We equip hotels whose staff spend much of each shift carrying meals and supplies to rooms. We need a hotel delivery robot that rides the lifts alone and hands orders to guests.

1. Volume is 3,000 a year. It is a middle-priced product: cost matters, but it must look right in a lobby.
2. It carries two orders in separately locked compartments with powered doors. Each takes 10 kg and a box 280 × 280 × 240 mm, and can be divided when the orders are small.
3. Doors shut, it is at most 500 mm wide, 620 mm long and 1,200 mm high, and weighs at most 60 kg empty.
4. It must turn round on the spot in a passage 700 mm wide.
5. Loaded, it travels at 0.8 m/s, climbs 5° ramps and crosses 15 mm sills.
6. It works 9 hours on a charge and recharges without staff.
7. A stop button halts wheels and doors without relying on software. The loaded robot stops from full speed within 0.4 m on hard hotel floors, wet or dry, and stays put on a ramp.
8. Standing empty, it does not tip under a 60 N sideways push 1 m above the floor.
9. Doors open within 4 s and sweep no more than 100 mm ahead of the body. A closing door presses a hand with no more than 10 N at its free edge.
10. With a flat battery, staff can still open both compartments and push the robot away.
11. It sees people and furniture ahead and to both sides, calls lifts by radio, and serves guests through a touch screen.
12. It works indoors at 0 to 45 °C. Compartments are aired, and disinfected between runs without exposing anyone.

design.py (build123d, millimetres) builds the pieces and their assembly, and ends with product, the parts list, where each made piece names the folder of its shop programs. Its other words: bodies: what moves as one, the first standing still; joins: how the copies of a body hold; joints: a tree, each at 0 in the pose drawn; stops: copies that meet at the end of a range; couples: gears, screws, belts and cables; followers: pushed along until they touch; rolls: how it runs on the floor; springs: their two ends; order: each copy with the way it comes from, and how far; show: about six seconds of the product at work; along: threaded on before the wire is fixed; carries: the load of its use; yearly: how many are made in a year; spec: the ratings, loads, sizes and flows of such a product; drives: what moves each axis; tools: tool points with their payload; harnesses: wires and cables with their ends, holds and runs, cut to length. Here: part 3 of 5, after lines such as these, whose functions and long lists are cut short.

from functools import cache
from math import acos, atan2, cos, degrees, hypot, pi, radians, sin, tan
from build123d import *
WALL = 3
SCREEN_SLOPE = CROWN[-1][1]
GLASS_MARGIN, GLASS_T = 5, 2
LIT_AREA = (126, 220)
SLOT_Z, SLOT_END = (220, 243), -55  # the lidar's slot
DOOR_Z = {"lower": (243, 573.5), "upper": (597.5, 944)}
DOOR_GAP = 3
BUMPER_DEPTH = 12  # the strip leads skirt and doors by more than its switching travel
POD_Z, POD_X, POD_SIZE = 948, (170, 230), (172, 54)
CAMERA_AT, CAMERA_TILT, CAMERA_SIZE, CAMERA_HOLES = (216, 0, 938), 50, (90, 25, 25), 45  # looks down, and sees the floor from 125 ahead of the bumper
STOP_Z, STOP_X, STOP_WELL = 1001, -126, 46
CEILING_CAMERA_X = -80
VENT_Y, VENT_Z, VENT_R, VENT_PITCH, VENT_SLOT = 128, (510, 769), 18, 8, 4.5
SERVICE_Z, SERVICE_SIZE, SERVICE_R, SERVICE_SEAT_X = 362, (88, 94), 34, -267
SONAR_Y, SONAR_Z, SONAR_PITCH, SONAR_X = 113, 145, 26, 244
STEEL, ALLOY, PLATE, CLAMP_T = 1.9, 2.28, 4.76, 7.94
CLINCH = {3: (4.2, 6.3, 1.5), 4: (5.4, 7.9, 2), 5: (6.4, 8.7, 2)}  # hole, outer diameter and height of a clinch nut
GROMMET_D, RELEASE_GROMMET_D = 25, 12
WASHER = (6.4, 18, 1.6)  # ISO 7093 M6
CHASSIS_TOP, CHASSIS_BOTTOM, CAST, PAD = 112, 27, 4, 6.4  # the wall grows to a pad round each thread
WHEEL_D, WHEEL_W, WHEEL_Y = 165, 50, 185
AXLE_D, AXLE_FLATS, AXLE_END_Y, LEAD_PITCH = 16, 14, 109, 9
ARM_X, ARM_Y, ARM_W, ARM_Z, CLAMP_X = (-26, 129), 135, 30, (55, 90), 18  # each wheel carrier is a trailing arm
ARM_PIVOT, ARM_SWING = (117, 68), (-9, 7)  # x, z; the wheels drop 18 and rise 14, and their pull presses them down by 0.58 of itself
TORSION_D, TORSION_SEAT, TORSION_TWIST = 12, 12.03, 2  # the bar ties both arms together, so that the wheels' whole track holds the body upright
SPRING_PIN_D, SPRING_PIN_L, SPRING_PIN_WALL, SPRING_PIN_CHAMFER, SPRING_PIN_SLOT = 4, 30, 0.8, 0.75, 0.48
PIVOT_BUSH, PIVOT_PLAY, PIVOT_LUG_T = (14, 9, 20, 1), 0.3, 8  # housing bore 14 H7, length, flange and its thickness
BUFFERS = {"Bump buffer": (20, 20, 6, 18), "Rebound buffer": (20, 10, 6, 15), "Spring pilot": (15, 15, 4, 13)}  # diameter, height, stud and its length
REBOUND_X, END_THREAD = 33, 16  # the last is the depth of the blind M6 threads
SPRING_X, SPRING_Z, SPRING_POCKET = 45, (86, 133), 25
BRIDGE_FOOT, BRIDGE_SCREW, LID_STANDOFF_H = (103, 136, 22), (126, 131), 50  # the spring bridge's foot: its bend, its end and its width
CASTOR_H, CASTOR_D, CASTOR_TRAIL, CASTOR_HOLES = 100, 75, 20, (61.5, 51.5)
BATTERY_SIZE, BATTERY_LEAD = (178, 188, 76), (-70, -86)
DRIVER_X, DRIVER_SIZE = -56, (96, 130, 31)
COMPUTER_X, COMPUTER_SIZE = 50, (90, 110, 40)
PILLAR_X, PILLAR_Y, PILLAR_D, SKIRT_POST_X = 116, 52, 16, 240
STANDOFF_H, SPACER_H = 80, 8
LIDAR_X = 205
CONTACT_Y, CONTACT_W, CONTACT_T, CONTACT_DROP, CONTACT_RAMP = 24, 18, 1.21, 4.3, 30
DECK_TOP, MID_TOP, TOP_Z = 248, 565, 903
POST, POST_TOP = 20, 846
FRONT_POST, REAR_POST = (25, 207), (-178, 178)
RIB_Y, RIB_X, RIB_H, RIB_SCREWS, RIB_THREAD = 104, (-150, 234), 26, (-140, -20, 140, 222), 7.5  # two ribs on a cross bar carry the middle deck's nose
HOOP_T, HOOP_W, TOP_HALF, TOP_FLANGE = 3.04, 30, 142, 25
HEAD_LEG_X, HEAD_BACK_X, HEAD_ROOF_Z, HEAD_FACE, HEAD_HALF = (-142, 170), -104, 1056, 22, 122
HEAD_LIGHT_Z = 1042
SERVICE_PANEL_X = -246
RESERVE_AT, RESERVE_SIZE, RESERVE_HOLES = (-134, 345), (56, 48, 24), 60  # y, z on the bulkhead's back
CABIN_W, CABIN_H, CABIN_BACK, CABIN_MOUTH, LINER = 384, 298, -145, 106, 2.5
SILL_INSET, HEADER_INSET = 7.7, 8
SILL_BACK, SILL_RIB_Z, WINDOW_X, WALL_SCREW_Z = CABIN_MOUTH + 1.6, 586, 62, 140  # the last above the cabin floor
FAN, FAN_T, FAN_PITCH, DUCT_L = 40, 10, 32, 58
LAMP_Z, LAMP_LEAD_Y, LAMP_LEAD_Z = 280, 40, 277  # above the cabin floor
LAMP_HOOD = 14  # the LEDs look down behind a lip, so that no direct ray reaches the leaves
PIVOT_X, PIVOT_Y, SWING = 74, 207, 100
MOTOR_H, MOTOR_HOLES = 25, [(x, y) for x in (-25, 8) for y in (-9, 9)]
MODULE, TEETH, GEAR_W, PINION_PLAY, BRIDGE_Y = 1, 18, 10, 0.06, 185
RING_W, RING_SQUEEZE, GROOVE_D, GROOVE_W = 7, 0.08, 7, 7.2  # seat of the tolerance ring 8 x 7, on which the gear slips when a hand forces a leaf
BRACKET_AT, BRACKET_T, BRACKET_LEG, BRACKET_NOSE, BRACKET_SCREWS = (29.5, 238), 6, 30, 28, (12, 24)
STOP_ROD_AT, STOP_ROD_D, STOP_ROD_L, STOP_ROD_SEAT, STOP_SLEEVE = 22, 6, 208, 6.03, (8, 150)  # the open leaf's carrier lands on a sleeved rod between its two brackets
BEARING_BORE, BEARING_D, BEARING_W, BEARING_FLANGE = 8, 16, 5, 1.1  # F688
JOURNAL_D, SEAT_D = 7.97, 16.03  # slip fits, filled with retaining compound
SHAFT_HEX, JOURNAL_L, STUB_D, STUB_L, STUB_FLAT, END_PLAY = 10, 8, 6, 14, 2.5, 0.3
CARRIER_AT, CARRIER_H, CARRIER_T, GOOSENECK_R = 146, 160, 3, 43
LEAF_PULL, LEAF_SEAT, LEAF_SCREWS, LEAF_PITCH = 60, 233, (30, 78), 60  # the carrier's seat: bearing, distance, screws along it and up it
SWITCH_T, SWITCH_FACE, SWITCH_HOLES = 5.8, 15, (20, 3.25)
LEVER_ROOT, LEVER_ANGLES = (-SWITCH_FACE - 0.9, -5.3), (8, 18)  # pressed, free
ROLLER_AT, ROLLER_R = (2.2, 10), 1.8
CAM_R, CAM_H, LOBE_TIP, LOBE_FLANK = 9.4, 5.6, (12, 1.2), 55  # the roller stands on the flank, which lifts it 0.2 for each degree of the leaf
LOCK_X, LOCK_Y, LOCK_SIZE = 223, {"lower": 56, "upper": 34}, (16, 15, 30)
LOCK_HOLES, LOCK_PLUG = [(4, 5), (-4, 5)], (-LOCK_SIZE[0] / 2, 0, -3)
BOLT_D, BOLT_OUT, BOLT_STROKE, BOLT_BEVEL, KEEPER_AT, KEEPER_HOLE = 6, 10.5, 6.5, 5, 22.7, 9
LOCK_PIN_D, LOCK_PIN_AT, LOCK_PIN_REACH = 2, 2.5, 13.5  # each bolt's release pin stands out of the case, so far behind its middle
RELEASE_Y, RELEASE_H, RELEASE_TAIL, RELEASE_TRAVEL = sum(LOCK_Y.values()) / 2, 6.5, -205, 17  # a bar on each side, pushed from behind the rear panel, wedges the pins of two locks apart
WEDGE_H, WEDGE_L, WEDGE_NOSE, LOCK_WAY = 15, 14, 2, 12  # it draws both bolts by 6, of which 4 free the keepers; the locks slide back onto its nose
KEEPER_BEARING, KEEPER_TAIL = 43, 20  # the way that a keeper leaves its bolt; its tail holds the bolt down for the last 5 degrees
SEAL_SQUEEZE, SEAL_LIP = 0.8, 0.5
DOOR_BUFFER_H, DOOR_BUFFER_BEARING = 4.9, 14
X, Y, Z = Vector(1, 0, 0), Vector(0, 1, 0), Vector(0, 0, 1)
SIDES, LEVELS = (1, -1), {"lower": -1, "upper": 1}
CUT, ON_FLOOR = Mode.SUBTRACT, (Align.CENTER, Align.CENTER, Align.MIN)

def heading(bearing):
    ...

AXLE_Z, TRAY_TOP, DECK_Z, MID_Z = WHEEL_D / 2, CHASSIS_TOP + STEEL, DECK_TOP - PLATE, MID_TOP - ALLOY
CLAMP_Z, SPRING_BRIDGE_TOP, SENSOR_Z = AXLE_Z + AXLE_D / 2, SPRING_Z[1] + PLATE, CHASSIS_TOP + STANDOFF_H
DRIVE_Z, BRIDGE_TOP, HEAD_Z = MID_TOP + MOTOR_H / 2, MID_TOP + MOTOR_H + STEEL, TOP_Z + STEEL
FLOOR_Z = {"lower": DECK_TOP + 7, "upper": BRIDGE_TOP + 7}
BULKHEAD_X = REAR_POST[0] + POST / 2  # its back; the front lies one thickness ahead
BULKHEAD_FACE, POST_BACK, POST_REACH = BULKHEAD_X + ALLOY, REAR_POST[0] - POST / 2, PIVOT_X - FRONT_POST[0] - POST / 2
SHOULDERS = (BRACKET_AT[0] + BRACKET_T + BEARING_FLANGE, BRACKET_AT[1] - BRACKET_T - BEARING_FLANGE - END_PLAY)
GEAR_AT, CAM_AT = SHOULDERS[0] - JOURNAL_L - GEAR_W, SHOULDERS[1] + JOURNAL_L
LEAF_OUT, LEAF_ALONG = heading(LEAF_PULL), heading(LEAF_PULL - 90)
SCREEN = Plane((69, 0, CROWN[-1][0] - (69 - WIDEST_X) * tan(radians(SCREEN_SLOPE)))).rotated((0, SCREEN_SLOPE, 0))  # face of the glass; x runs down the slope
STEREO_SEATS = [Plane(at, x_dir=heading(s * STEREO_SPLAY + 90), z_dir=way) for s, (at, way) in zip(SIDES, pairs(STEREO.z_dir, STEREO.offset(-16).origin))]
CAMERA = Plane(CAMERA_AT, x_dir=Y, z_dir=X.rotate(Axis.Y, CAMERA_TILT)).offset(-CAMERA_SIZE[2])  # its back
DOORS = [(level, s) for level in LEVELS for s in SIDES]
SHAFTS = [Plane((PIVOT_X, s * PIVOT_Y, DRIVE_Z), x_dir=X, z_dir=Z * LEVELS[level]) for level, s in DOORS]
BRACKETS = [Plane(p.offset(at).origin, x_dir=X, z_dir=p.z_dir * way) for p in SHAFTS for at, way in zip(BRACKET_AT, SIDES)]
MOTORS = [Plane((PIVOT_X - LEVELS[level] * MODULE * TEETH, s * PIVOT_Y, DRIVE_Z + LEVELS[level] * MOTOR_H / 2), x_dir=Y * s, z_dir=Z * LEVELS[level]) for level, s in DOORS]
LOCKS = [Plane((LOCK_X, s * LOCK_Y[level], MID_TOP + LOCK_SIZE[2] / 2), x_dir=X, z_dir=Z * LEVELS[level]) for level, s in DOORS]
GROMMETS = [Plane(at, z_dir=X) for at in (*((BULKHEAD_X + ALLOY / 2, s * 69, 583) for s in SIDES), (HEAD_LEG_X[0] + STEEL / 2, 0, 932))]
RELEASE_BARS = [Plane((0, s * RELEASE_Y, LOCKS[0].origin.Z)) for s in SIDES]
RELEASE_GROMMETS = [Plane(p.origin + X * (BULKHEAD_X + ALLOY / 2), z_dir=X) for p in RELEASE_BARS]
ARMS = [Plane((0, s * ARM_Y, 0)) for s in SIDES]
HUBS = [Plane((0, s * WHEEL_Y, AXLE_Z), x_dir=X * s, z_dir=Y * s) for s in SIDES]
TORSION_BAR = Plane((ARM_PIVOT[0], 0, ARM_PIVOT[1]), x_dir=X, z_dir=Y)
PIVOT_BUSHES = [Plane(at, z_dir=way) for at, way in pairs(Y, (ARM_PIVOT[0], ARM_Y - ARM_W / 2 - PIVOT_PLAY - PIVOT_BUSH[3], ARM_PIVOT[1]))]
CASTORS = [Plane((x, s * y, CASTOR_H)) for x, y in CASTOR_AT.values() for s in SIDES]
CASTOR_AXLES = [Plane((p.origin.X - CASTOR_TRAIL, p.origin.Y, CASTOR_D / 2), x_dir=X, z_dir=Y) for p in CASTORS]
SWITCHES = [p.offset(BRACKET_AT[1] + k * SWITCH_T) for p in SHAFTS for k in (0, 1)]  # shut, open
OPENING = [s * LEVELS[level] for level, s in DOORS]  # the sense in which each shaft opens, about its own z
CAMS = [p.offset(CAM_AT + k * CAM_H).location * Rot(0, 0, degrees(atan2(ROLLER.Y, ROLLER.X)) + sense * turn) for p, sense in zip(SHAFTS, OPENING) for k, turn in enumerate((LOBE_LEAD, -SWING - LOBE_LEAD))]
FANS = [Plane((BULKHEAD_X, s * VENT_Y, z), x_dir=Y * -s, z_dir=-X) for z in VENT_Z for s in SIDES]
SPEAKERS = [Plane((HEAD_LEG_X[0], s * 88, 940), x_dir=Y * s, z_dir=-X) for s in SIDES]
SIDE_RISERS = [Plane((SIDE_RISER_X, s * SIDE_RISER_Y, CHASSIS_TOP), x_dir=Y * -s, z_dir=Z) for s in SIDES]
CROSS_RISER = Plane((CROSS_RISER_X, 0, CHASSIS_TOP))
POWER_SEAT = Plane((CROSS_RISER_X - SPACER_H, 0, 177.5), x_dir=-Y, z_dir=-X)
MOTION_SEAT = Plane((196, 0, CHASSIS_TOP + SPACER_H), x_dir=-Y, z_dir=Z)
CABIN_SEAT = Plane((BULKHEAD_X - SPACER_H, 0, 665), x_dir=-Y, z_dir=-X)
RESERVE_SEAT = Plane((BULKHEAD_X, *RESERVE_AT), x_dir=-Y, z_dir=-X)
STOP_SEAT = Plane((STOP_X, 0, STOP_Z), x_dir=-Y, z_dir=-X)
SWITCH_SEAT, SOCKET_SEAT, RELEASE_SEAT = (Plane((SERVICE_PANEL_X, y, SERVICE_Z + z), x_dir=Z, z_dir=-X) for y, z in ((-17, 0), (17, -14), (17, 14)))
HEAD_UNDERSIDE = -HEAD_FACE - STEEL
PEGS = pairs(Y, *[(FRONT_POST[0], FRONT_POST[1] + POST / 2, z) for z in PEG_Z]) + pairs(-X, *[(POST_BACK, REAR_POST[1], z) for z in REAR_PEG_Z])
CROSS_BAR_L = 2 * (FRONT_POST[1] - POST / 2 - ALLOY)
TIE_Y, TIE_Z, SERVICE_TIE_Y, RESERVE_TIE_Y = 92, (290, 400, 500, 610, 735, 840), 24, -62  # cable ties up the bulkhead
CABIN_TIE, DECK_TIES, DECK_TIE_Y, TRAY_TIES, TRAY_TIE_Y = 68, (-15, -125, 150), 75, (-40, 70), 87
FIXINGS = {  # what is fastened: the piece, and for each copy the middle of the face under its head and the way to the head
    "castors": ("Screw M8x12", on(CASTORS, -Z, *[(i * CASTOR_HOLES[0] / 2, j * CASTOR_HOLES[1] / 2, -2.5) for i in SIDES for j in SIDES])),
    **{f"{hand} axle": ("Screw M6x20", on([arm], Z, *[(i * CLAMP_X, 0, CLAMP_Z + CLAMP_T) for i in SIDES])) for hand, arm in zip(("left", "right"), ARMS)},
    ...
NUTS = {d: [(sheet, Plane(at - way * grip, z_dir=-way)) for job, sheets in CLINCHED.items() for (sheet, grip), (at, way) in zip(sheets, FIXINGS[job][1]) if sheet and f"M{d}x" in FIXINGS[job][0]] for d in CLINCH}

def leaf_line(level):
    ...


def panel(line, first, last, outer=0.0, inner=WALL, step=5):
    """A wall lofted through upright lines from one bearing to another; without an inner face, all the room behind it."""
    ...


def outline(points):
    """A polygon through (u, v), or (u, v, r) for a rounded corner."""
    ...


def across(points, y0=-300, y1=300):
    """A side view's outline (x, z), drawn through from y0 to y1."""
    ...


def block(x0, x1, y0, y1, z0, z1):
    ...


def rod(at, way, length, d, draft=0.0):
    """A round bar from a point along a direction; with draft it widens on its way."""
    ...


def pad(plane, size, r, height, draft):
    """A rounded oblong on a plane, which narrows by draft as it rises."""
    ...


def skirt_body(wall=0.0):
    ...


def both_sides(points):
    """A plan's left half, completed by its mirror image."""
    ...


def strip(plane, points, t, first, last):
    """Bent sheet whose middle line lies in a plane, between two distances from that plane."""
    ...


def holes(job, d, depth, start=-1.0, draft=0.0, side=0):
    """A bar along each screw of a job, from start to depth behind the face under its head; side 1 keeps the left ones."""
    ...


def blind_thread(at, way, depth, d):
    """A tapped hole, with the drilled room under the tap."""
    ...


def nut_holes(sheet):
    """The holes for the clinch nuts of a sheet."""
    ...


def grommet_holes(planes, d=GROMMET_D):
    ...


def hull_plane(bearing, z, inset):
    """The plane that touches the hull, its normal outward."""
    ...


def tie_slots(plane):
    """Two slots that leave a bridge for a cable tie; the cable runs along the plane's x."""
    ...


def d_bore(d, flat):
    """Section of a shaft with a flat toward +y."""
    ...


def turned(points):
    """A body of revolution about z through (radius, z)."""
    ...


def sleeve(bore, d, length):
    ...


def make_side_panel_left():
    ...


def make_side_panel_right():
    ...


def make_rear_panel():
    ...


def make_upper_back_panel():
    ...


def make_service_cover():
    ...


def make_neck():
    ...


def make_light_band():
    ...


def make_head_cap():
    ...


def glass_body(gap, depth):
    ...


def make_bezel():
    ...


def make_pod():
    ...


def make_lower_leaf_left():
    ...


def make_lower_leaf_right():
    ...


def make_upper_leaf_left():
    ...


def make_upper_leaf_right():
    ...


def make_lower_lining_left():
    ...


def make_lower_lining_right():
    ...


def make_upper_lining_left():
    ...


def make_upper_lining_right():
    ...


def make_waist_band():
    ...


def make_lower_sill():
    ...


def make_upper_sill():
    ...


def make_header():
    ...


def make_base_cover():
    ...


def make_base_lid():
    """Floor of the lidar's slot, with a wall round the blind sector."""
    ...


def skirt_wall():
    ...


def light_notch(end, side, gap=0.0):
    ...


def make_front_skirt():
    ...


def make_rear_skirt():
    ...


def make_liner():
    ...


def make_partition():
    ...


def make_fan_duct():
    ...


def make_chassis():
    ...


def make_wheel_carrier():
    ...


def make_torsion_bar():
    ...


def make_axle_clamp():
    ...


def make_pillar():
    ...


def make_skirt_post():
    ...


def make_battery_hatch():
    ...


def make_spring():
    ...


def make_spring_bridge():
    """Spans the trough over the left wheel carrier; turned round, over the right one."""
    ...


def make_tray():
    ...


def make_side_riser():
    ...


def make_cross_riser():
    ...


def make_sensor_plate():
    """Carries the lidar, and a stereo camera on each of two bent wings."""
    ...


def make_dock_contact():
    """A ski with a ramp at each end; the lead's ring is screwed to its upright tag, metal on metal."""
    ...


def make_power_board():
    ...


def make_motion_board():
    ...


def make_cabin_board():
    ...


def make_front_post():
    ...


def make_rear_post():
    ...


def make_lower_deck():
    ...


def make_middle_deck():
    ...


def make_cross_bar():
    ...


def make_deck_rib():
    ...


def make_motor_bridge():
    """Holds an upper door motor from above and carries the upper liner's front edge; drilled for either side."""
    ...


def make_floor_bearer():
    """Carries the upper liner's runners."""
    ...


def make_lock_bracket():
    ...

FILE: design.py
def make_release_bar():
    """Its eye slides on the cross bar, which ends its travel both ways. Pushed home, the pins stand on its parallel land and stay drawn."""
    eye, r, ramp = FRONT_POST[0] - RELEASE_TRAVEL / 2, PILLAR_D / 2, LOCK_X - WEDGE_L
    half = [(RELEASE_TAIL, RELEASE_H / 2, 2.5), (ramp - 18, RELEASE_H / 2), (ramp - 14, WEDGE_H / 2), (ramp, WEDGE_H / 2, 3), (LOCK_X + 1, WEDGE_NOSE / 2)]
    with BuildPart() as part:
        with BuildSketch(Plane.XZ):
            add(outline(both_sides(half)[::-1]))
            with Locations((eye, DRIVE_Z - RELEASE_BARS[0].origin.Z)):
                SlotCenterToCenter(RELEASE_TRAVEL, 2 * r + 8)
                SlotOverall(RELEASE_TRAVEL + 2 * r + 0.1, 2 * r + 0.5, mode=CUT)
        extrude(amount=STEEL / 2, both=True)
    return part.part


def make_bulkhead():
    h, back = ALLOY / 2, Plane.YZ.offset(BULKHEAD_X)
    with BuildPart() as part:
        with BuildSketch(back):
            add(outline([(-188, DECK_TOP + 1, 3), (188, DECK_TOP + 1, 3), (188, POST_TOP), (140, TOP_Z - 10), (-140, TOP_Z - 10), (-188, POST_TOP)]))
            with Locations([(s * VENT_Y, z) for s in SIDES for z in VENT_Z]):
                Circle(18, mode=CUT)
            with Locations([(LAMP_LEAD_Y, z + LAMP_LEAD_Z) for z in FLOOR_Z.values()]):
                Circle(6, mode=CUT)
            with Locations((0, 455), (0, 790)):
                RectangleRounded(130, 90, 20, mode=CUT)
        extrude(amount=ALLOY, dir=X)
        add([strip(Plane.XZ, [(BULKHEAD_X + h, TOP_Z - 13), (BULKHEAD_X + h, TOP_Z - h), (-186, TOP_Z - h)], ALLOY, y, y + 50) for y in (-102, 52)])
        add([hole for job in ("bulkhead", "middle deck back", "service bracket", "lower liner", "upper liner", "top deck", "head") for hole in holes(job, 4.5, 6)], mode=CUT)
        add(nut_holes("Bulkhead-1") + grommet_holes(GROMMETS[:2]) + grommet_holes(RELEASE_GROMMETS, RELEASE_GROMMET_D), mode=CUT)
        ties = [(s * TIE_Y, z) for z in TIE_Z for s in SIDES] + [(0, CABIN_SEAT.origin.Z + j * CABIN_TIE) for j in SIDES] + [(y, TIE_Z[0]) for y in (SERVICE_TIE_Y, -SERVICE_TIE_Y, RESERVE_TIE_Y)]
        add([slot for y, z in ties for slot in tie_slots(Plane((BULKHEAD_X, y, z), x_dir=Z, z_dir=X))], mode=CUT)
    return part.part


def make_hoop():
    h = HOOP_T / 2
    half = [(FRONT_POST[1] + POST / 2, POST_TOP + h), (196.5, POST_TOP + h), (196.5, 884), (178.5, TOP_Z - h)]
    with BuildPart() as part:
        add(strip(Plane.YZ, half + [(-y, z) for y, z in half[::-1]], HOOP_T, FRONT_POST[0] - HOOP_W / 2, FRONT_POST[0] + HOOP_W / 2))
        add(holes("hoop", 6.6, 4) + holes("top deck sides", 4, 6), mode=CUT)
    return part.part


def make_top_deck():
    """Its two flanges carry the head's front foot back to hoop and bulkhead."""
    h, flat, (back, front) = STEEL / 2, TOP_HALF - 6, (-160, 176)
    with BuildPart() as part:
        with BuildSketch(Plane.XY.offset(TOP_Z)):
            add(outline(both_sides([(-164, 40, 5), (-186, 40, 4), (-186, 104, 4), (back - 4, flat), (front + 4, flat), (188, 112, 6)])))
            RectangleRounded(220, 190, 25, mode=CUT)
        extrude(amount=STEEL, dir=Z)
        add([strip(Plane.YZ, [(s * (flat - 2), TOP_Z + h), (s * (TOP_HALF - h), TOP_Z + h), (s * (TOP_HALF - h), TOP_Z + TOP_FLANGE)], STEEL, back, front) for s in SIDES])
        add(nut_holes("Top deck-1") + holes("head", 4.5, 6) + holes("top deck sides", 4.5, 3), mode=CUT)
    return part.part


def make_head_bracket():
    h, (back, front) = STEEL / 2, HEAD_LEG_X
    face = SCREEN.offset(-HEAD_FACE - h).origin
    fall = tan(radians(SCREEN_SLOPE))
    line = [(-185, HEAD_Z + h), (back + h, HEAD_Z + h), (back + h, 966), (HEAD_BACK_X, 978), (HEAD_BACK_X, HEAD_ROOF_Z - h), (face.X - (HEAD_ROOF_Z - h - face.Z) / fall, HEAD_ROOF_Z - h)]
    line += [(front - h, face.Z - (front - h - face.X) * fall), (front - h, HEAD_Z + h), (front + 18, HEAD_Z + h)]
    with BuildPart() as part:
        add(strip(Plane.XZ, line, STEEL, -HEAD_HALF, HEAD_HALF))
        add([block(-190, back - 18, y0, y1, TOP_Z, HEAD_Z + 5) for y0, y1 in ((-130, -98), (-78, 78), (98, 130))], mode=CUT)  # two tabs are left, whose screws lie behind the upper back panel
        add([hole for job in ("bezel", "cap", "neck", "pod") for hole in holes(job, 4.5, 3)], mode=CUT)
        add(holes("ceiling camera", 3.4, 3) + holes("speakers", 3.4, 3) + nut_holes("Head bracket-1") + grommet_holes(GROMMETS[2:]), mode=CUT)
        ways = [((-110, 0, STOP_Z), X, 26), ((front - 4, 0, 936), X, 16), ((CEILING_CAMERA_X, 0, HEAD_ROOF_Z - 4), Z, 16)]
        ways += [(SCREEN.from_local_coords((0, 98, -HEAD_FACE + 1)), -SCREEN.z_dir, 26), *((p.origin - X, X, 14) for p in SPEAKERS)]
        add([rod(at, way, 9, d) for at, way, d in ways], mode=CUT)  # for the stop button and the plugs
    return part.part


def make_camera_bracket():
    """Clamped between head bracket and pod; holds the depth camera at its tilt."""
    leg, seat = HEAD_LEG_X[1] + STEEL / 2, CAMERA.offset(-STEEL / 2)
    knee, end = (seat.origin + seat.y_dir * v for v in (-9, 8))
    with BuildPart() as part:
        add(strip(Plane.XZ, [(leg, 930), (leg, knee.Z), (knee.X, knee.Z), (end.X, end.Z)], STEEL, -32, 32))
        with BuildSketch(Plane.YZ.offset(HEAD_LEG_X[1])), Locations((0, 938)):
            RectangleRounded(130, 16, 3)
        extrude(amount=STEEL)
        add(holes("pod", 4.5, 5) + holes("depth camera", 3.4, 3) + [block(leg - 2, leg + 2, -8, 8, 925, 943)], mode=CUT)
    return part.part


def make_service_bracket():
    h = STEEL / 2
    with BuildPart() as part:
        add(strip(Plane.XY, both_sides([(BULKHEAD_X - h, 66), (BULKHEAD_X - h, 42), (SERVICE_PANEL_X + h, 42)]), STEEL, SERVICE_Z - 30, SERVICE_Z + 30))
        with BuildSketch(SWITCH_SEAT):
            Rectangle(28.5, 22)  # cut-out of a 31 x 25 rocker switch
        with BuildSketch(SOCKET_SEAT, RELEASE_SEAT):
            Circle(8.1)  # GX16 panel socket; 16 mm button hole, IEC 60947-5-1
        extrude(amount=-STEEL, mode=CUT)
        add(nut_holes("Service bracket-1"), mode=CUT)
    return part.part


# ---- Door drives
def bracket_section():
    return [(-POST_REACH, 0), (BRACKET_NOSE, 0), (BRACKET_NOSE, BRACKET_T), (BRACKET_T - POST_REACH, BRACKET_T), (BRACKET_T - POST_REACH, BRACKET_LEG), (-POST_REACH, BRACKET_LEG)]


def make_bearing_bracket():
    with BuildPart() as part:
        add(across(bracket_section(), -POST / 2, POST / 2))
        Hole(SEAT_D / 2)  # for an F688 bearing
        chamfer(part.edges().filter_by(GeomType.CIRCLE).sort_by(Axis.Z)[-1], 0.3)
        with Locations([(-SWITCH_HOLES[0], s * SWITCH_HOLES[1]) for s in SIDES]):
            Hole(1)
        with Locations((STOP_ROD_AT, 0)):
            Hole(STOP_ROD_SEAT / 2)
        add([BRACKETS[0].to_local_coords(hole) for hole in holes("bearing brackets", 4, 28)[:2]], mode=CUT)
    return part.part


def make_door_shaft():
    low, high = SHOULDERS
    r, cam_tip, gear_tip = JOURNAL_D / 2, JOURNAL_L + STUB_L, JOURNAL_L + GEAR_W + 1
    shoulder = [(0, -1), (4.9, -1), (4.9, 0), (r, 0)]
    cam_end = [(r, JOURNAL_L - 0.4), (r - 0.4, JOURNAL_L), (STUB_D / 2, JOURNAL_L), (STUB_D / 2, cam_tip - 0.5), (STUB_D / 2 - 0.5, cam_tip), (0, cam_tip)]
    gear_end = [(r, gear_tip - 0.5), (r - 0.5, gear_tip), (0, gear_tip)]
    with BuildPart() as part:
        with BuildSketch(Plane.XY.offset(low + 1)):
            RegularPolygon(SHAFT_HEX / 2, 6, major_radius=False)
        extrude(amount=high - low - 2)
        add([Pos(0, 0, high) * turned(shoulder + cam_end), Location((0, 0, low), (180, 0, 0)) * turned(shoulder + gear_end)])
        add(Pos(0, 0, GEAR_AT + (GEAR_W - GROOVE_W) / 2) * sleeve(GROOVE_D, 12, GROOVE_W), mode=CUT)
        add([rod((0, -6, CARRIER_AT + k * LEAF_PITCH), Y, 12, 3.4) for k in (-1, 0, 1)], mode=CUT)
    return part.part


def gear_section():
    """Involute teeth at 20 degrees, thinned by 0.1 for backlash."""
    pitch = MODULE * TEETH / 2
    base, root, tip = pitch * cos(radians(20)), pitch - 1.25 * MODULE, pitch + MODULE
    involute = lambda r: tan(acos(base / r)) - acos(base / r)
    half = lambda r: ((pi * MODULE / 2 - 0.1) / (2 * pitch) + involute(pitch) - involute(max(r, base))) * 180 / pi
    with BuildSketch() as sketch:
        with BuildLine():
            for middle in range(0, 360, 360 // TEETH):
                at = lambda r, s, on=middle: heading(on + s * half(r)) * r
                for s in SIDES:
                    Line(at(root, s), at(base, s))
                    Spline([at(base + (tip - base) * k / 4, s) for k in range(5)])
                ThreePointArc(at(tip, -1), at(tip, 0), at(tip, 1))
                ThreePointArc(at(root, 1), at(root, 0, middle + 180 / TEETH), at(root, -1, middle + 360 / TEETH))
        make_face()
    return sketch.sketch


def cam_section():
    foot = Vector(*LOBE_TIP) + heading(LOBE_FLANK + 90) * 7
    with BuildSketch() as sketch:
        Circle(CAM_R)
        add(outline(both_sides([(*LOBE_TIP, 0.6), (foot.X, foot.Y)])))
        fillet(sketch.vertices().filter_by_position(Axis.X, 0, CAM_R), 1.5)
    return sketch.sketch


def make_door_cam():
    """Works one switch. It is turned on the shaft until the switch lets go 2 degrees from the leaf's end position, and locked by its set screw."""
    with BuildPart() as part:
        extrude(cam_section(), CAM_H, dir=Z)
        Hole((STUB_D + PINION_PLAY) / 2)
        add(rod((0, 0, CAM_H / 2), -X, CAM_R + 1, 3), mode=CUT)
    return part.part


def make_stop_rod():
    with BuildPart() as part:
        Cylinder(STOP_ROD_D / 2, STOP_ROD_L)
    return part.part


def pinion_bore():
    return d_bore(STUB_D + PINION_PLAY, STUB_FLAT + PINION_PLAY / 2)


def make_door_gear():
    with BuildPart() as part:
        extrude(gear_section(), GEAR_W, dir=Z)
        Hole(BEARING_BORE / 2)  # 8 H7 for the tolerance ring
    return part.part


def make_door_pinion():
    with BuildPart() as part:
        extrude(gear_section(), GEAR_W, dir=Z)
        extrude(pinion_bore(), GEAR_W, mode=CUT)
    return part.part


def carrier_section():
    """The goose neck, about the pivot of a left leaf: root on the shaft's flat, arm that lands on the stop, bow round the side panel's edge, seat."""
    seat = [LEAF_OUT * n + LEAF_ALONG * u - Vector(PIVOT_X, PIVOT_Y) for n, u in ((LEAF_SEAT, -20), (LEAF_SEAT, 88), (LEAF_SEAT - CARRIER_T, 88), (LEAF_SEAT - CARRIER_T, -20))]
    face, back = STOP_SLEEVE[0] / 2, STOP_SLEEVE[0] / 2 + CARRIER_T
    arm = lambda along, aside: tuple(heading(-SWING) * along + heading(-SWING - 90) * aside)[:2]
    with BuildSketch() as sketch:
        Circle(GOOSENECK_R + CARRIER_T)
        add(outline([arm(70, back), (seat[1].X, -70), (seat[1].X, seat[1].Y), (seat[0].X, seat[0].Y), arm(0, back)]), mode=Mode.INTERSECT)
        add(outline([(p.X, p.Y) for p in seat[::-1]]))
        Circle(GOOSENECK_R, mode=CUT)
        add(outline([(-4, -SHAFT_HEX / 2), (*arm(11, back), 4), arm(GOOSENECK_R + 1, back), arm(GOOSENECK_R + 1, face), (*arm(17, face), 1.5), (4, -16, 1.5), (4, -SHAFT_HEX / 2)]))
        fillet(sketch.vertices().sort_by_distance((*arm(GOOSENECK_R, face), 0))[0], 2)
        fillet(sketch.vertices().sort_by_distance((*arm(GOOSENECK_R + CARRIER_T, back), 0))[0], 4)
    return sketch.sketch


def make_door_carrier():
    with BuildPart() as part:
        extrude(carrier_section(), CARRIER_H / 2, both=True)
        home = Pos(-PIVOT_X, -PIVOT_Y, CARRIER_AT - DRIVE_Z)
        add([home * hole for hole in holes("lower leaves", 4.8, 5, side=1)], mode=CUT)
        add([blind_thread((0, -SHAFT_HEX / 2, k * LEAF_PITCH), -Y, 8, 3) for k in (-1, 0, 1)], mode=CUT)
    return part.part


# ---- Bought units, drawn to their outer sizes
def make_hub_stator():
    """Axle, stator, brake and lead cap of a hub motor; z runs outward from the wheel's middle, +y is down."""
    end, shoulder = AXLE_END_Y - WHEEL_Y, ARM_Y + ARM_W / 2 - WHEEL_Y
    with BuildPart() as part:
        add(turned([(0, end), (AXLE_D / 2, end), (AXLE_D / 2, shoulder), (10, shoulder), (10, -17), (14, -17), (14, -4), (40, -4), (40, -15), (60, -15), (60, 15), (40, 15), (40, 4), (14, 4), (14, 17), (10, 17), (10, 22), (0, 22)]))
        add(Pos(0, 0, -20) * sleeve(42, 78, 17))  # the brake, whose springs press a disc on the rotor's inner cover
        add([block(s * AXLE_FLATS / 2, s * 12, -12, 12, end, shoulder) for s in SIDES], mode=CUT)
        with BuildSketch(Plane.XZ), Locations((0, end + 5)):
            SlotCenterToCenter(2 * LEAD_PITCH, 9)
        extrude(amount=16)
    return part.part


def make_hub_rotor():
    return turned([(10.05, -25), (62, -25), (68, -22), (68, 22), (62, 25), (0, 25), (0, 22.5), (10.05, 22.5), (10.05, 17.1), (20, 17.1), (20, 21), (60.6, 21), (60.6, -21), (20, -21), (20, -17.1), (10.05, -17.1)])


def make_tyre():
    return turned([(68, -WHEEL_W / 2 + 1), (WHEEL_D / 2, -WHEEL_W / 2 + 1, 9), (WHEEL_D / 2, WHEEL_W / 2 - 1, 9), (68, WHEEL_W / 2 - 1)])


def make_pivot_bush():
    d, length, flange, t = PIVOT_BUSH
    bore = (TORSION_D + 0.06) / 2  # E10 when pressed in
    return turned([(bore, t), (flange / 2, t), (flange / 2, 0), (d / 2, 0), (d / 2, t - length + 0.8), (d / 2 - 0.45, t - length), (bore, t - length)])

def make_cross_pin():
    """Spring pin ISO 8752, drawn as fitted; its slot is turned into the line of the load."""
    with BuildPart() as pin:
        with Locations((0, 0, -SPRING_PIN_L / 2)):
            Cylinder(SPRING_PIN_D / 2, SPRING_PIN_L)
            chamfer(pin.edges().filter_by(GeomType.CIRCLE), SPRING_PIN_CHAMFER, 0.5 * SPRING_PIN_WALL)
            Cylinder(SPRING_PIN_D / 2 - SPRING_PIN_WALL, SPRING_PIN_L, mode=Mode.SUBTRACT)
        with Locations((0, -SPRING_PIN_D / 2, -SPRING_PIN_L / 2)):
            Box(SPRING_PIN_SLOT, SPRING_PIN_D, SPRING_PIN_L, mode=Mode.SUBTRACT)
    return pin.part


def make_buffer(name):
    """A rubber cone that hangs under its stud."""
    d, height, stud, length = BUFFERS[name]
    return turned([(0, -height), (0.42 * d, -height, 0.06 * d), (d / 2, 0), (stud / 2, 0), (stud / 2, length - 0.5), (stud / 2 - 0.5, length), (0, length)])  # rubber and steel stud are drawn in one


def make_castor_plate():
    with BuildPart() as part:
        with BuildSketch():
            RectangleRounded(77, 67, 6)
            with GridLocations(*CASTOR_HOLES, 2, 2):
                Circle(4.3, mode=CUT)
        extrude(amount=-2.5)
        add(turned([(0, -2), (18, -2), (23, -6.9), (5, -6.9), (5, -14.1), (7.4, -14.1), (5, -16.5), (0, -16.5)]))  # ball race and king pin
    return part.part


def make_castor_fork():
    axle = CASTOR_D / 2 - CASTOR_H
    with BuildPart() as part:
        add(strip(Plane.YZ, [(-14.25, -90), (-14.25, -12.75), (14.25, -12.75), (14.25, -90)], 2.5, -60, 60))
        add(across([(25, -11), (25, -21), (-CASTOR_TRAIL + 5, axle - 11, 8), (-CASTOR_TRAIL - 12, axle - 11, 8), (-25, -11)]), mode=Mode.INTERSECT)
        add(rod((0, 0, -11.5), Z, 4.5, 50, -24))
        add(rod((0, 0, -20), Z, 20, 10.2), mode=CUT)
        add([rod((-CASTOR_TRAIL, -17, axle), Y, 34, 8), *(rod((-CASTOR_TRAIL, s * 15.5, axle), Y * s, 2.8, 14) for s in SIDES)])
    return part.part


def make_castor_wheel():
    half = [(4.1, 12.8), (9, 12.8), (9, 5), (25, 5), (25, 11.5), (CASTOR_D / 2, 11.5, 4)]
    return turned(both_sides(half))


def make_battery():
    with BuildPart() as part:
        Box(*BATTERY_SIZE, align=ON_FLOOR)
        fillet(part.edges(), 4)
        add([Pos(0, 0, -CHASSIS_BOTTOM) * hole for hole in holes("battery", 6, 14 + STEEL)], mode=CUT)
        add(pad(Plane((*BATTERY_LEAD, BATTERY_SIZE[2] - 2)), (16, 9), 4, 6, 0))
    return part.part


def make_reserve_battery():
    with BuildPart() as part:
        Box(*RESERVE_SIZE, align=ON_FLOOR)
        fillet(part.edges().filter_by(Axis.Y), 4)
        with BuildSketch():
            SlotCenterToCenter(RESERVE_HOLES, 14, rotation=90)
            with GridLocations(0, RESERVE_HOLES, 1, 2):
                Circle(2.25, mode=CUT)
        extrude(amount=2.5)
    return part.part


def cased_unit(size, ears, cuts, ear_t=3):
    """A finned metal case on a base plate that stands out at both sides."""
    with BuildPart() as part:
        Box(*size, align=ON_FLOOR)
        fillet(part.edges().filter_by(Axis.Z), 3)
        Box(size[0] - 6, size[1] + 2 * ears, ear_t, align=ON_FLOOR)
        with Locations((0, 0, size[2])), GridLocations(0, 7, 1, 7):
            Box(size[0] - 44, 4, 8, mode=CUT)
        add(cuts, mode=CUT)
    return part.part


def make_servo_driver():
    return cased_unit(DRIVER_SIZE, 11, [Pos(-DRIVER_X, 0, -TRAY_TOP) * hole for hole in holes("servo driver", 4.5, 4)])


def make_navigation_computer():
    return cased_unit(COMPUTER_SIZE, 11, [Pos(-COMPUTER_X, 0, -TRAY_TOP) * hole for hole in holes("computer", 4.5, 4)])


def make_head_computer():
    with BuildPart() as part:
        add(cased_unit((92, 130, 18), 9, [rod((i * 36, s * 70, 0), Z, 3, 3.4) for i in SIDES for s in SIDES], 2))
        add([rod((22, s * 64, 11), Y * s, 50, 8) for s in SIDES])  # Wi-Fi and 4G aerials
    return part.part


def make_lidar():
    with BuildPart() as part:
        add(turned([(0, 0), (32, 0), (32, 22, 2), (26, 22), (24, SLOT_Z[1] - 2 - SENSOR_Z - STEEL, 3), (0, SLOT_Z[1] - 2 - SENSOR_Z - STEEL)]))
        add([Pos(-LIDAR_X, 0, -SENSOR_Z - STEEL) * hole for hole in holes("lidar", 3, 8)], mode=CUT)
    return part.part


def make_stereo_camera():
    with BuildPart() as part:
        with BuildSketch():
            SlotOverall(46, 16)
        extrude(amount=12)
        add([rod((x, 0, 11), Z, 1, 7) for x in (-12, 0, 12)] + [rod((s * 17, 0, 0), Z, 6, 3) for s in SIDES], mode=CUT)
    return part.part


def make_ultrasonic_sensor():
    with BuildPart() as part:
        add([block(-8, 0, -23, 23, -10, 10), block(-2, 0, -5, 5, -20, 20)])
        add([rod((0, j * SONAR_PITCH / 2, 0), X, 13, 16) for j in SIDES])
        add([rod((-3, 0, j * 15), X, 4, 3.2) for j in SIDES], mode=CUT)
    return part.part


def make_bumper_strip():
    with BuildPart() as part:
        add(skirt_body(-BUMPER_DEPTH) & block(172, 300, -300, 300, 31, 49))  # sold straight, drawn as fitted
        add(skirt_body(), mode=CUT)
    return part.part


def corner_light(end, side):
    return (skirt_wall() & light_notch(end, side)).solid()  # a flexible bar, cut to length and bent into its notch, drawn as fitted


def make_corner_light_front_left():
    return corner_light(1, 1)


def make_corner_light_front_right():
    return corner_light(1, -1)


def make_corner_light_rear_left():
    return corner_light(-1, 1)


def make_corner_light_rear_right():
    return corner_light(-1, -1)


def make_door_motor():
    """Worm gearbox, motor and encoder cap; the mounting face lies on z = 0."""
    with BuildPart() as part:
        with BuildSketch(), Locations((-8.5, 0)):
            RectangleRounded(46, 32, 3)
        extrude(amount=-MOTOR_H)
        add([rod((0, 0, 0), Z, 0.8, 10), rod((-31, 0, -MOTOR_H / 2), -X, 31.5, 24.4), rod((-62, 0, -MOTOR_H / 2), -X, 12, 22)])
        add([rod((0, 0, -MOTOR_H + 2), Z, 30, STUB_D + 0.1), rod((0, 0, -17), Z, 9, 22), *(rod((*h, 0), -Z, 5, 3) for h in MOTOR_HOLES)], mode=CUT)
    return part.part


def make_door_motor_shaft():
    with BuildPart() as part:
        add(turned([(0, -22.9), (3, -22.9), (3, -16.9), (10.5, -16.9), (10.5, -8.1), (3, -8.1), (3, 13.6), (2.6, 14), (0, 14)]))  # with the worm wheel
        add(block(-4, 4, STUB_FLAT, 4, 3, 14), mode=CUT)
    return part.part


def make_bearing_outer_ring():
    return turned([(6.4, BEARING_FLANGE), (9, BEARING_FLANGE), (9, 0), (BEARING_D / 2, 0), (BEARING_D / 2, BEARING_FLANGE - BEARING_W), (6.4, BEARING_FLANGE - BEARING_W), (6.4, -3.6), (5.35, -3.6), (5.35, 0.8), (6.4, 0.8)])


def make_bearing_inner_ring():
    return sleeve(BEARING_BORE, 10.6, BEARING_W)


def make_door_switch():
    with BuildPart() as part:
        add(block(-SWITCH_FACE - 7, -SWITCH_FACE, -6.4, 6.4, 0, SWITCH_T))
        add([rod((-SWITCH_HOLES[0], s * SWITCH_HOLES[1], 0), Z, SWITCH_T, 2.2) for s in SIDES], mode=CUT)
        add(block(-SWITCH_FACE - 1.8, -SWITCH_FACE, -7, -1.5, 0.9, SWITCH_T - 0.9), mode=CUT)
        add(rod((*LEVER_ROOT, 0), Z, SWITCH_T, 1.06), mode=CUT)
    return part.part


def make_switch_lever():
    with BuildPart() as part:
        add([block(0.2, 0.5, 0, ROLLER_AT[1], 1, SWITCH_T - 1), rod((0, 0, 0.2), Z, SWITCH_T - 0.4, 1)])
        add(rod((*ROLLER_AT, 1.4), Z, SWITCH_T - 2.8, 2 * ROLLER_R))  # the roller is drawn in one with its lever
    return part.part


def make_panel_bush():
    return turned([(2.6, 1.5), (3.1, 2), (6, 2), (6, 0), (4.7, 0), (4.7, -6.5), (4.2, -7), (2.6, -7)])


def make_grommet(d):
    r = d / 2
    return turned(both_sides([(r - 3, 3, 1), (r + 1.6, 3, 1), (r + 1.6, STEEL / 2), (r + 0.3, STEEL / 2)]))


def make_tolerance_ring():
    with BuildPart() as part:
        add(sleeve(GROOVE_D - RING_SQUEEZE, BEARING_BORE + RING_SQUEEZE, RING_W))  # a strip with waves, drawn as the room that it fills when free
        add(block(0, 6, -0.4, 0.4, 0, RING_W), mode=CUT)
    return part.part


def make_stop_sleeve():
    return sleeve(STOP_ROD_D - 0.2, *STOP_SLEEVE)


def door_seal(level, top):
    """Stuck round the left leaf's free edge; the right leaf bends its lip with about 2 N."""
    line, z, tip = leaf_line(level), (DOOR_Z[level][0], top), -DOOR_GAP / 2 - 0.1
    with BuildPart() as part:  # sold straight, drawn as fitted
        add(panel(line, -5, 5, 1.2, WALL + 1) & block(0, 300, DOOR_GAP / 2 - 0.8, DOOR_GAP, *z))
        add(panel(line, -5, 5, 1.7, 1.7 + SEAL_LIP) & block(0, 300, tip, 1, *z))
        add(panel(line, -5, 5, 2, 2 + SEAL_SQUEEZE) & block(0, 300, tip, tip + SEAL_LIP, *z))
        add(panel(line, -5, 85) & block(0, 300, DOOR_GAP / 2, 10, 0, 1000), mode=CUT)
    return part.part


def make_lower_door_seal():
    return door_seal("lower", DOOR_Z["lower"][1])


def make_upper_door_seal():
    return door_seal("upper", POD_Z - POD_SIZE[1] / 2 - 2)


def make_sill_seal():
    return block(CABIN_MOUTH, SILL_BACK + SEAL_SQUEEZE, -214, 214, -WALL, -0.1)


def make_door_buffer():
    return turned([(0, 0), (3, 0), (2.6, DOOR_BUFFER_H, 0.8), (0, DOOR_BUFFER_H)])


def make_door_lock():
    depth, _, height = LOCK_SIZE
    with BuildPart() as part:
        Box(*LOCK_SIZE)
        fillet(part.edges().filter_by(Axis.Y), 1)
        add([rod((0, 0, height / 2), -Z, height / 2 + 2 * LOCK_PIN_AT + BOLT_STROKE + 0.1, BOLT_D + 0.1), *(rod((-depth / 2, *h), X, 4.8, 3) for h in LOCK_HOLES)], mode=CUT)
        with BuildSketch(Plane.XZ), Locations((0, -LOCK_PIN_AT - BOLT_STROKE / 2)):
            SlotCenterToCenter(BOLT_STROKE, LOCK_PIN_D + 0.1, rotation=90)
        extrude(amount=LOCK_SIZE[1], both=True, mode=CUT)
    return part.part


def make_lock_plunger():
    """The bolt's inner end, with the pin that draws it by hand."""
    with BuildPart() as part:
        add([rod((0, 0, 0), -Z, 2 * LOCK_PIN_AT, BOLT_D), rod((0, 0, -LOCK_PIN_AT), Y, LOCK_PIN_REACH, LOCK_PIN_D)])
    return part.part


def make_lock_bolt():
    """Its bevel faces +x, and is turned toward the keeper that comes in."""
    tip = LOCK_SIZE[2] / 2 + BOLT_OUT
    with BuildPart() as part:
        Cylinder(BOLT_D / 2, tip, align=ON_FLOOR)
        split(bisect_by=Plane((BOLT_D / 2, 0, tip - BOLT_BEVEL), z_dir=(BOLT_BEVEL, 0, BOLT_D - 0.5)), keep=Keep.BOTTOM)
    return part.part


def make_fan():
    with BuildPart() as part:
        with BuildSketch():
            RectangleRounded(FAN, FAN, 3)
            Circle(18.7, mode=CUT)
            Circle(10.5)
            with GridLocations(FAN_PITCH, FAN_PITCH, 2, 2):
                Circle(1.75, mode=CUT)
        extrude(amount=FAN_T)
        with Locations((0, 0, FAN_T / 2)), PolarLocations(14.4, 7):
            Box(9.6, 8, 0.8, rotation=(40, 0, 0))
    return part.part


def make_uv_lamp():
    with BuildPart() as part:
        add([block(0, 12, -105, 105, -8, 8), block(12, 13.5, -105, 105, -LAMP_HOOD, 8), rod((0, LAMP_LEAD_Y, LAMP_LEAD_Z - LAMP_Z), -X, CABIN_BACK - BULKHEAD_X, 9)])
        add([rod((0, s * 85, 0), X, 6, 3) for s in SIDES], mode=CUT)
    return part.part


def make_screen_glass():
    with BuildPart() as part:
        add(glass_body(0, GLASS_T))  # one pane, cut to this outline by the supplier; its lit middle is drawn with the panel
        with BuildSketch(SCREEN):
            Rectangle(*LIT_AREA)
        extrude(amount=-GLASS_T, mode=CUT)
    return part.part


def make_screen_panel():
    with BuildPart() as part:
        add([block(-LIT_AREA[0] / 2, LIT_AREA[0] / 2, -LIT_AREA[1] / 2, LIT_AREA[1] / 2, -GLASS_T, 0), block(-78.5, 78.5, -134, 134, -GLASS_T - 8, -GLASS_T)])
    return part.part


def make_depth_camera():
    with BuildPart() as part:
        with BuildSketch():
            SlotOverall(*CAMERA_SIZE[:2])
        extrude(amount=CAMERA_SIZE[2])
        add([rod((s * CAMERA_HOLES / 2, 0, 0), Z, 6, 3) for s in SIDES], mode=CUT)
    return part.part


def make_ceiling_camera():
    with BuildPart() as part:
        add([block(-15, 15, -25, 25, 0, 8), rod((0, 0, 0), Z, 30, 32)])
        split(bisect_by=Plane((0, 0, 23.4), z_dir=(-0.11, 0, 1)), keep=Keep.BOTTOM)
        add([rod((0, s * 20, 0), Z, 6, 3) for s in SIDES], mode=CUT)
    return part.part


def make_head_light():
    return block(-3, 0, -110, 110, -5, 5)


def make_loudspeaker():
    with BuildPart() as part:
        with BuildSketch():
            RectangleRounded(42, 42, 4)
        extrude(amount=13)
        add([rod((0, 0, 9), Z, 4, 16, 68), rod((16, 16, 0), Z, 6, 3), rod((-16, -16, 0), Z, 6, 3)], mode=CUT)
    return part.part


def make_stop_button():
    return turned([(0, -30), (7.8, -30), (7.8, -10), (8, -10), (8, 0), (10, 0), (10, 5), (7, 5), (7, 13), (15, 13), (15, 25, 5), (0, 27)])


def make_brake_release():
    return turned([(0, -24), (7.4, -24), (7.4, -10), (8, -10), (8, 0), (9, 0), (9, 1.5, 0.6), (6, 1.5), (6, 3.5, 0.8), (0, 3.5)])


def make_panel_nut():
    return sleeve(16, 20, 4)


def make_main_switch():
    with BuildPart() as part:
        add([block(-15.5, 15.5, -12.5, 12.5, 0, 2), block(-14.2, 14.2, -10.95, 10.95, -20, 0), across([(-12, 2), (12, 2), (12, 7), (0, 4), (-12, 3)], -9.5, 9.5)])
        add([across([(s * 14, -STEEL - 0.05), (s * 14.8, -STEEL - 0.05), (s * 14, -10)], -4, 4) for s in SIDES])  # snap wings
    return part.part


def make_charge_socket():
    with BuildPart() as part:
        add(turned([(0, -12), (8, -12), (8, 0), (9.5, 0), (9.5, 1.5), (8, 1.5), (8, 7), (6.4, 7), (6.4, -2), (0, -2)]))
        add([rod((0, s * 3, -2), Z, 7, 2) for s in SIDES])
    return part.part


def make_screw(d, length):
    """Button head screw, ISO 7380; M2 has a cap head, ISO 4762."""
    head, high, key = {2: (3.8, 2, 1.5), 3: (5.7, 1.65, 2), 4: (7.6, 2.2, 2.5), 5: (9.5, 2.75, 3), 6: (10.5, 3.3, 4), 8: (14, 4.4, 5)}[d]
    dome = [(head / 2, 0.15 * high), (0.4 * head, 0.7 * high, 0.45 * d), (0.23 * head, high)] if d > 2 else [(head / 2, high, 0.2)]
    with BuildPart() as part:
        add(turned([(0, -length), (d / 2 - 0.3, -length), (d / 2, 0.3 - length), (d / 2, 0), (head / 2, 0), *dome, (0, high)]))
        with BuildSketch(Plane.XY.offset(high)):
            RegularPolygon(key / 2, 6, major_radius=False)
        extrude(amount=-0.6 * high, mode=CUT)
    return part.part


def make_set_screw(d, length):
    """Socket set screw with a flat point, ISO 4026."""
    with BuildPart() as part:
        add(turned([(0, -length), (d / 3, -length), (d / 2, d / 6 - length), (d / 2, 0), (0, 0)]))
        with BuildSketch():
            RegularPolygon(d / 4, 6, major_radius=False)
        extrude(amount=-2, mode=CUT)
    return part.part


def make_tapping_screw(d, length):
    head, high = 1.89 * d, 0.83 * d
    with BuildPart() as part:
        add(turned([(0, -length), (0.1 * d, -length), (d / 2, 0.8 * d - length), (d / 2, 0), (head / 2, 0), (head / 2, high, 0.4 * high), (0, high)]))
        with Locations((0, 0, high)), PolarLocations(0, 2, angular_range=180):
            Box(d, 0.22 * d, high, mode=CUT)
    return part.part


def make_standoff(d, length, flats):
    """Male-female hexagon standoff; its stud points to -z."""
    with BuildPart() as part:
        with BuildSketch():
            RegularPolygon(flats / 2, 6, major_radius=False)
        extrude(amount=length)
        add(rod((0, 0, 0), -Z, 6, d))
        add(rod((0, 0, length), -Z, min(length - 2, 11), d), mode=CUT)
    return part.part


def make_large_washer():
    return sleeve(*WASHER)


def make_clinch_nut(d):
    shank, outer, high = CLINCH[d]
    return turned([(d / 2, high), (outer / 2, high), (outer / 2, 0), (shank / 2, 0), (shank / 2, -0.9), (d / 2, -0.9)])


def seats(name):
    """The place of every copy of one kind of fastener."""
    return [Plane(at, z_dir=way).location for kind, places in FIXINGS.values() if kind == name for at, way in places]


def copies(piece, places):
    return [(place.location if isinstance(place, Plane) else place) * piece for place in places]


if __name__ == "__main__":
    home, flip = Location(), Rot(180, 0, 0)
    floors = [Pos(0, 0, z) for z in FLOOR_Z.values()]
    assembly = Compound(children=[
        home * make_chassis(),  # Chassis-1
        *copies(make_castor_plate(), CASTORS),  # Castor plate
        *copies(make_castor_fork(), CASTORS),  # Castor fork
        *copies(make_castor_wheel(), CASTOR_AXLES),  # Castor wheel
        *copies(make_hub_stator(), HUBS),  # Hub motor stator
        *copies(make_hub_rotor(), HUBS),  # Hub motor rotor
        *copies(make_tyre(), HUBS),  # Tyre
        *copies(make_wheel_carrier(), ARMS),  # Wheel carrier
        *copies(make_axle_clamp(), [p.offset(CLAMP_Z) for p in ARMS]),  # Axle clamp
        TORSION_BAR.location * make_torsion_bar(),  # Torsion bar-1
        *copies(make_pivot_bush(), PIVOT_BUSHES),  # Pivot bush
        *copies(make_cross_pin(), [p.location * Pos(ARM_PIVOT[0], 0, ARM_Z[0] + SPRING_PIN_L) * Rot(0, 0, 90) for p in ARMS]),  # Cross pin
        *copies(make_buffer("Rebound buffer"), [p.location * Pos(REBOUND_X, 0, ARM_Z[0]) for p in ARMS]),  # Rebound buffer
        *copies(make_buffer("Bump buffer"), [p.offset(SPRING_Z[1]) for p in ARMS]),  # Bump buffer
        *copies(make_buffer("Spring pilot"), [p.location * Pos(SPRING_X, 0, SPRING_Z[1]) for p in ARMS]),  # Spring pilot
        *copies(make_spring(), [p.location * Pos(SPRING_X, 0, SPRING_Z[0]) for p in ARMS]),  # Spring
        *copies(make_spring_bridge(), [home, Rot(0, 0, 180)]),  # Spring bridge
        Pos(0, 0, CHASSIS_BOTTOM) * make_battery(),  # Battery-1
        home * make_battery_hatch(),  # Battery hatch-1
        *copies(make_skirt_post(), [Pos(i * SKIRT_POST_X, 0, CHASSIS_BOTTOM) for i in SIDES]),  # Skirt post
        home * make_tray(),  # Tray-1
        Pos(DRIVER_X, 0, TRAY_TOP) * make_servo_driver(),  # Servo driver-1
        Pos(COMPUTER_X, 0, TRAY_TOP) * make_navigation_computer(),  # Navigation computer-1
        *copies(make_pillar(), [Pos(PILLAR_X, s * PILLAR_Y, CHASSIS_TOP) for s in SIDES]),  # Pillar
        *copies(make_side_riser(), SIDE_RISERS),  # Side riser
        CROSS_RISER.location * make_cross_riser(),  # Cross riser-1
        POWER_SEAT.location * make_power_board(),  # Power board-1
        MOTION_SEAT.location * make_motion_board(),  # Motion board-1
        home * make_sensor_plate(),  # Sensor plate-1
        Pos(LIDAR_X, 0, SENSOR_Z + STEEL) * make_lidar(),  # Lidar-1
        *copies(make_stereo_camera(), STEREO_SEATS),  # Stereo camera
        *copies(make_ultrasonic_sensor(), [Pos(SONAR_X, s * SONAR_Y, SONAR_Z) for s in SIDES]),  # Ultrasonic sensor
        home * make_base_cover(),  # Base cover-1
        home * make_base_lid(),  # Base lid-1
        home * make_front_skirt(),  # Front skirt-1
        home * make_rear_skirt(),  # Rear skirt-1
        home * make_bumper_strip(),  # Bumper strip-1
        home * make_corner_light_front_left(),  # Corner light front left-1
        home * make_corner_light_front_right(),  # Corner light front right-1
        home * make_corner_light_rear_left(),  # Corner light rear left-1
        home * make_corner_light_rear_right(),  # Corner light rear right-1
        *copies(make_dock_contact(), [Pos(0, s * CONTACT_Y, 0) for s in SIDES]),  # Dock contact
        home * make_lower_deck(),  # Lower deck-1
        *copies(make_front_post(), [Pos(FRONT_POST[0], s * FRONT_POST[1], DECK_TOP) for s in SIDES]),  # Front post
        *copies(make_rear_post(), [Pos(REAR_POST[0], s * REAR_POST[1], DECK_TOP) for s in SIDES]),  # Rear post
        *copies(make_panel_bush(), [Plane(at, z_dir=way) for at, way in PEGS]),  # Panel bush
        home * make_middle_deck(),  # Middle deck-1
        Plane((FRONT_POST[0], -CROSS_BAR_L / 2, DRIVE_Z), z_dir=Y).location * make_cross_bar(),  # Cross bar-1
        *copies(make_deck_rib(), [Pos(0, s * RIB_Y, 0) for s in SIDES]),  # Deck rib
        home * make_bulkhead(),  # Bulkhead-1
        home * make_hoop(),  # Hoop-1
        home * make_top_deck(),  # Top deck-1
        CABIN_SEAT.location * make_cabin_board(),  # Cabin board-1
        *copies(make_fan(), FANS),  # Fan
        *copies(make_fan_duct(), [p.offset(FAN_T) for p in FANS]),  # Fan duct
        home * make_service_bracket(),  # Service bracket-1
        RESERVE_SEAT.location * make_reserve_battery(),  # Reserve battery-1
        SWITCH_SEAT.location * make_main_switch(),  # Main switch-1
        SOCKET_SEAT.location * make_charge_socket(),  # Charge socket-1
        RELEASE_SEAT.location * make_brake_release(),  # Brake release-1
        *copies(make_panel_nut(), [SOCKET_SEAT.offset(-STEEL - 4), STOP_SEAT.offset(-WALL - 4), RELEASE_SEAT.offset(-STEEL - 4)]),  # Panel nut
        *copies(make_liner(), floors),  # Liner
        *copies(make_partition(), floors),  # Partition
        *copies(make_uv_lamp(), [floor * Pos(CABIN_BACK, 0, LAMP_Z) for floor in floors]),  # UV lamp
        *copies(make_sill_seal(), floors),  # Sill seal
        home * make_lower_sill(),  # Lower sill-1
        home * make_upper_sill(),  # Upper sill-1
        home * make_waist_band(),  # Waist band-1
        home * make_header(),  # Header-1
        *copies(make_motor_bridge(), [Pos(0, s * BRIDGE_Y, 0) for s in SIDES]),  # Motor bridge
        *copies(make_door_motor(), MOTORS),  # Door motor
        *copies(make_door_motor_shaft(), MOTORS),  # Door motor shaft
        *copies(make_door_gear(), [p.offset(GEAR_AT) for p in SHAFTS]),  # Door gear
        *copies(make_door_pinion(), [p.offset(GEAR_AT - MOTOR_H / 2) for p in MOTORS]),  # Door pinion
        *copies(make_tolerance_ring(), [p.offset(GEAR_AT + (GEAR_W - RING_W) / 2) for p in SHAFTS]),  # Tolerance ring
        home * make_lock_bracket(),  # Lock bracket-1
        *copies(make_door_lock(), LOCKS),  # Door lock
        *copies(make_lock_bolt(), [p.location * Rot(0, 0, sense * KEEPER_BEARING) for p, sense in zip(LOCKS, OPENING)]),  # Lock bolt
        *copies(make_lock_plunger(), [p.location * Rot(0, 0, 90 - 90 * s) for p, (_, s) in zip(LOCKS, DOORS)]),  # Lock plunger
        *copies(make_release_bar(), RELEASE_BARS),  # Release bar
        *copies(make_grommet(RELEASE_GROMMET_D), RELEASE_GROMMETS),  # Release grommet
        *copies(make_door_buffer(), [hull_plane(s * DOOR_BUFFER_BEARING, *at) for at in ((DECK_TOP + 3.5, SILL_INSET + 0.15), (TOP_Z + 5, HEADER_INSET + 0.05)) for s in SIDES]),  # Door buffer
        home * make_floor_bearer(),  # Floor bearer-1
        *copies(make_grommet(GROMMET_D), GROMMETS),  # Grommet
        *copies(make_door_shaft(), SHAFTS),  # Door shaft
        *copies(make_bearing_bracket(), BRACKETS),  # Bearing bracket
        *copies(make_bearing_outer_ring(), [p.offset(BRACKET_T) for p in BRACKETS]),  # Bearing outer ring
        *copies(make_bearing_inner_ring(), [p.offset(BRACKET_T + BEARING_FLANGE - BEARING_W) for p in BRACKETS]),  # Bearing inner ring
        *copies(make_stop_rod(), [p.offset(sum(BRACKET_AT) / 2).location * Pos(STOP_ROD_AT, 0) for p in SHAFTS]),  # Stop rod
        *copies(make_stop_sleeve(), [p.offset(CARRIER_AT - STOP_SLEEVE[1] / 2).location * Pos(STOP_ROD_AT, 0) for p in SHAFTS]),  # Stop sleeve
        *copies(make_door_cam(), CAMS),  # Door cam
        *copies(make_door_switch(), SWITCHES),  # Door switch
        *copies(make_switch_lever(), [p.location * Pos(*LEVER_ROOT) * Rot(0, 0, -LEVER_ANGLES[k % 2]) for k, p in enumerate(SWITCHES)]),  # Switch lever
        *copies(make_door_carrier(), [Pos(p.offset(CARRIER_AT).origin) * (home if p.origin.Y > 0 else flip) for p in SHAFTS]),  # Door carrier
        home * make_lower_leaf_left(),  # Lower leaf left-1
        home * make_lower_leaf_right(),  # Lower leaf right-1
        home * make_upper_leaf_left(),  # Upper leaf left-1
        home * make_upper_leaf_right(),  # Upper leaf right-1
        home * make_lower_lining_left(),  # Lower lining left-1
        home * make_lower_lining_right(),  # Lower lining right-1
        home * make_upper_lining_left(),  # Upper lining left-1
        home * make_upper_lining_right(),  # Upper lining right-1
        home * make_lower_door_seal(),  # Lower door seal-1
        home * make_upper_door_seal(),  # Upper door seal-1
        home * make_side_panel_left(),  # Side panel left-1
        home * make_side_panel_right(),  # Side panel right-1
        home * make_rear_panel(),  # Rear panel-1
        home * make_upper_back_panel(),  # Upper back panel-1
        home * make_service_cover(),  # Service cover-1
        home * make_head_bracket(),  # Head bracket-1
        SCREEN.offset(HEAD_UNDERSIDE).location * flip * make_head_computer(),  # Head computer-1
        *copies(make_loudspeaker(), SPEAKERS),  # Loudspeaker
        Pos(CEILING_CAMERA_X, 0, HEAD_ROOF_Z) * make_ceiling_camera(),  # Ceiling camera-1
        Pos(HEAD_BACK_X - STEEL / 2, 0, HEAD_LIGHT_Z) * make_head_light(),  # Head light-1
        home * make_neck(),  # Neck-1
        home * make_light_band(),  # Light band-1
        STOP_SEAT.location * make_stop_button(),  # Stop button-1
        home * make_head_cap(),  # Head cap-1
        home * make_bezel(),  # Bezel-1
        home * make_screen_glass(),  # Screen glass-1
        SCREEN.location * make_screen_panel(),  # Screen panel-1
        home * make_pod(),  # Pod-1
        home * make_camera_bracket(),  # Camera bracket-1
        CAMERA.location * make_depth_camera(),  # Depth camera-1
        *copies(make_large_washer(), [Pos(at) for at, _ in FIXINGS["skirt ends"][1]]),  # Large washer
        *copies(make_clinch_nut(3), [plane for _, plane in NUTS[3]]),  # Clinch nut M3
        *copies(make_clinch_nut(4), [plane for _, plane in NUTS[4]]),  # Clinch nut M4
        *copies(make_clinch_nut(5), [plane for _, plane in NUTS[5]]),  # Clinch nut M5
        *copies(make_standoff(3, SPACER_H, 5.5), seats("Spacer M3x8")),  # Spacer M3x8
        *copies(make_standoff(4, LID_STANDOFF_H, 7), seats("Standoff M4x50")),  # Standoff M4x50
        *copies(make_standoff(4, STANDOFF_H, 7), seats("Standoff M4x80")),  # Standoff M4x80
        *copies(make_screw(2, 16), seats("Screw M2x16")),  # Screw M2x16
        *copies(make_screw(3, 6), seats("Screw M3x6")),  # Screw M3x6
        *copies(make_screw(3, 16), seats("Screw M3x16")),  # Screw M3x16
        *copies(make_screw(4, 6), seats("Screw M4x6")),  # Screw M4x6
        *copies(make_screw(4, 8), seats("Screw M4x8")),  # Screw M4x8
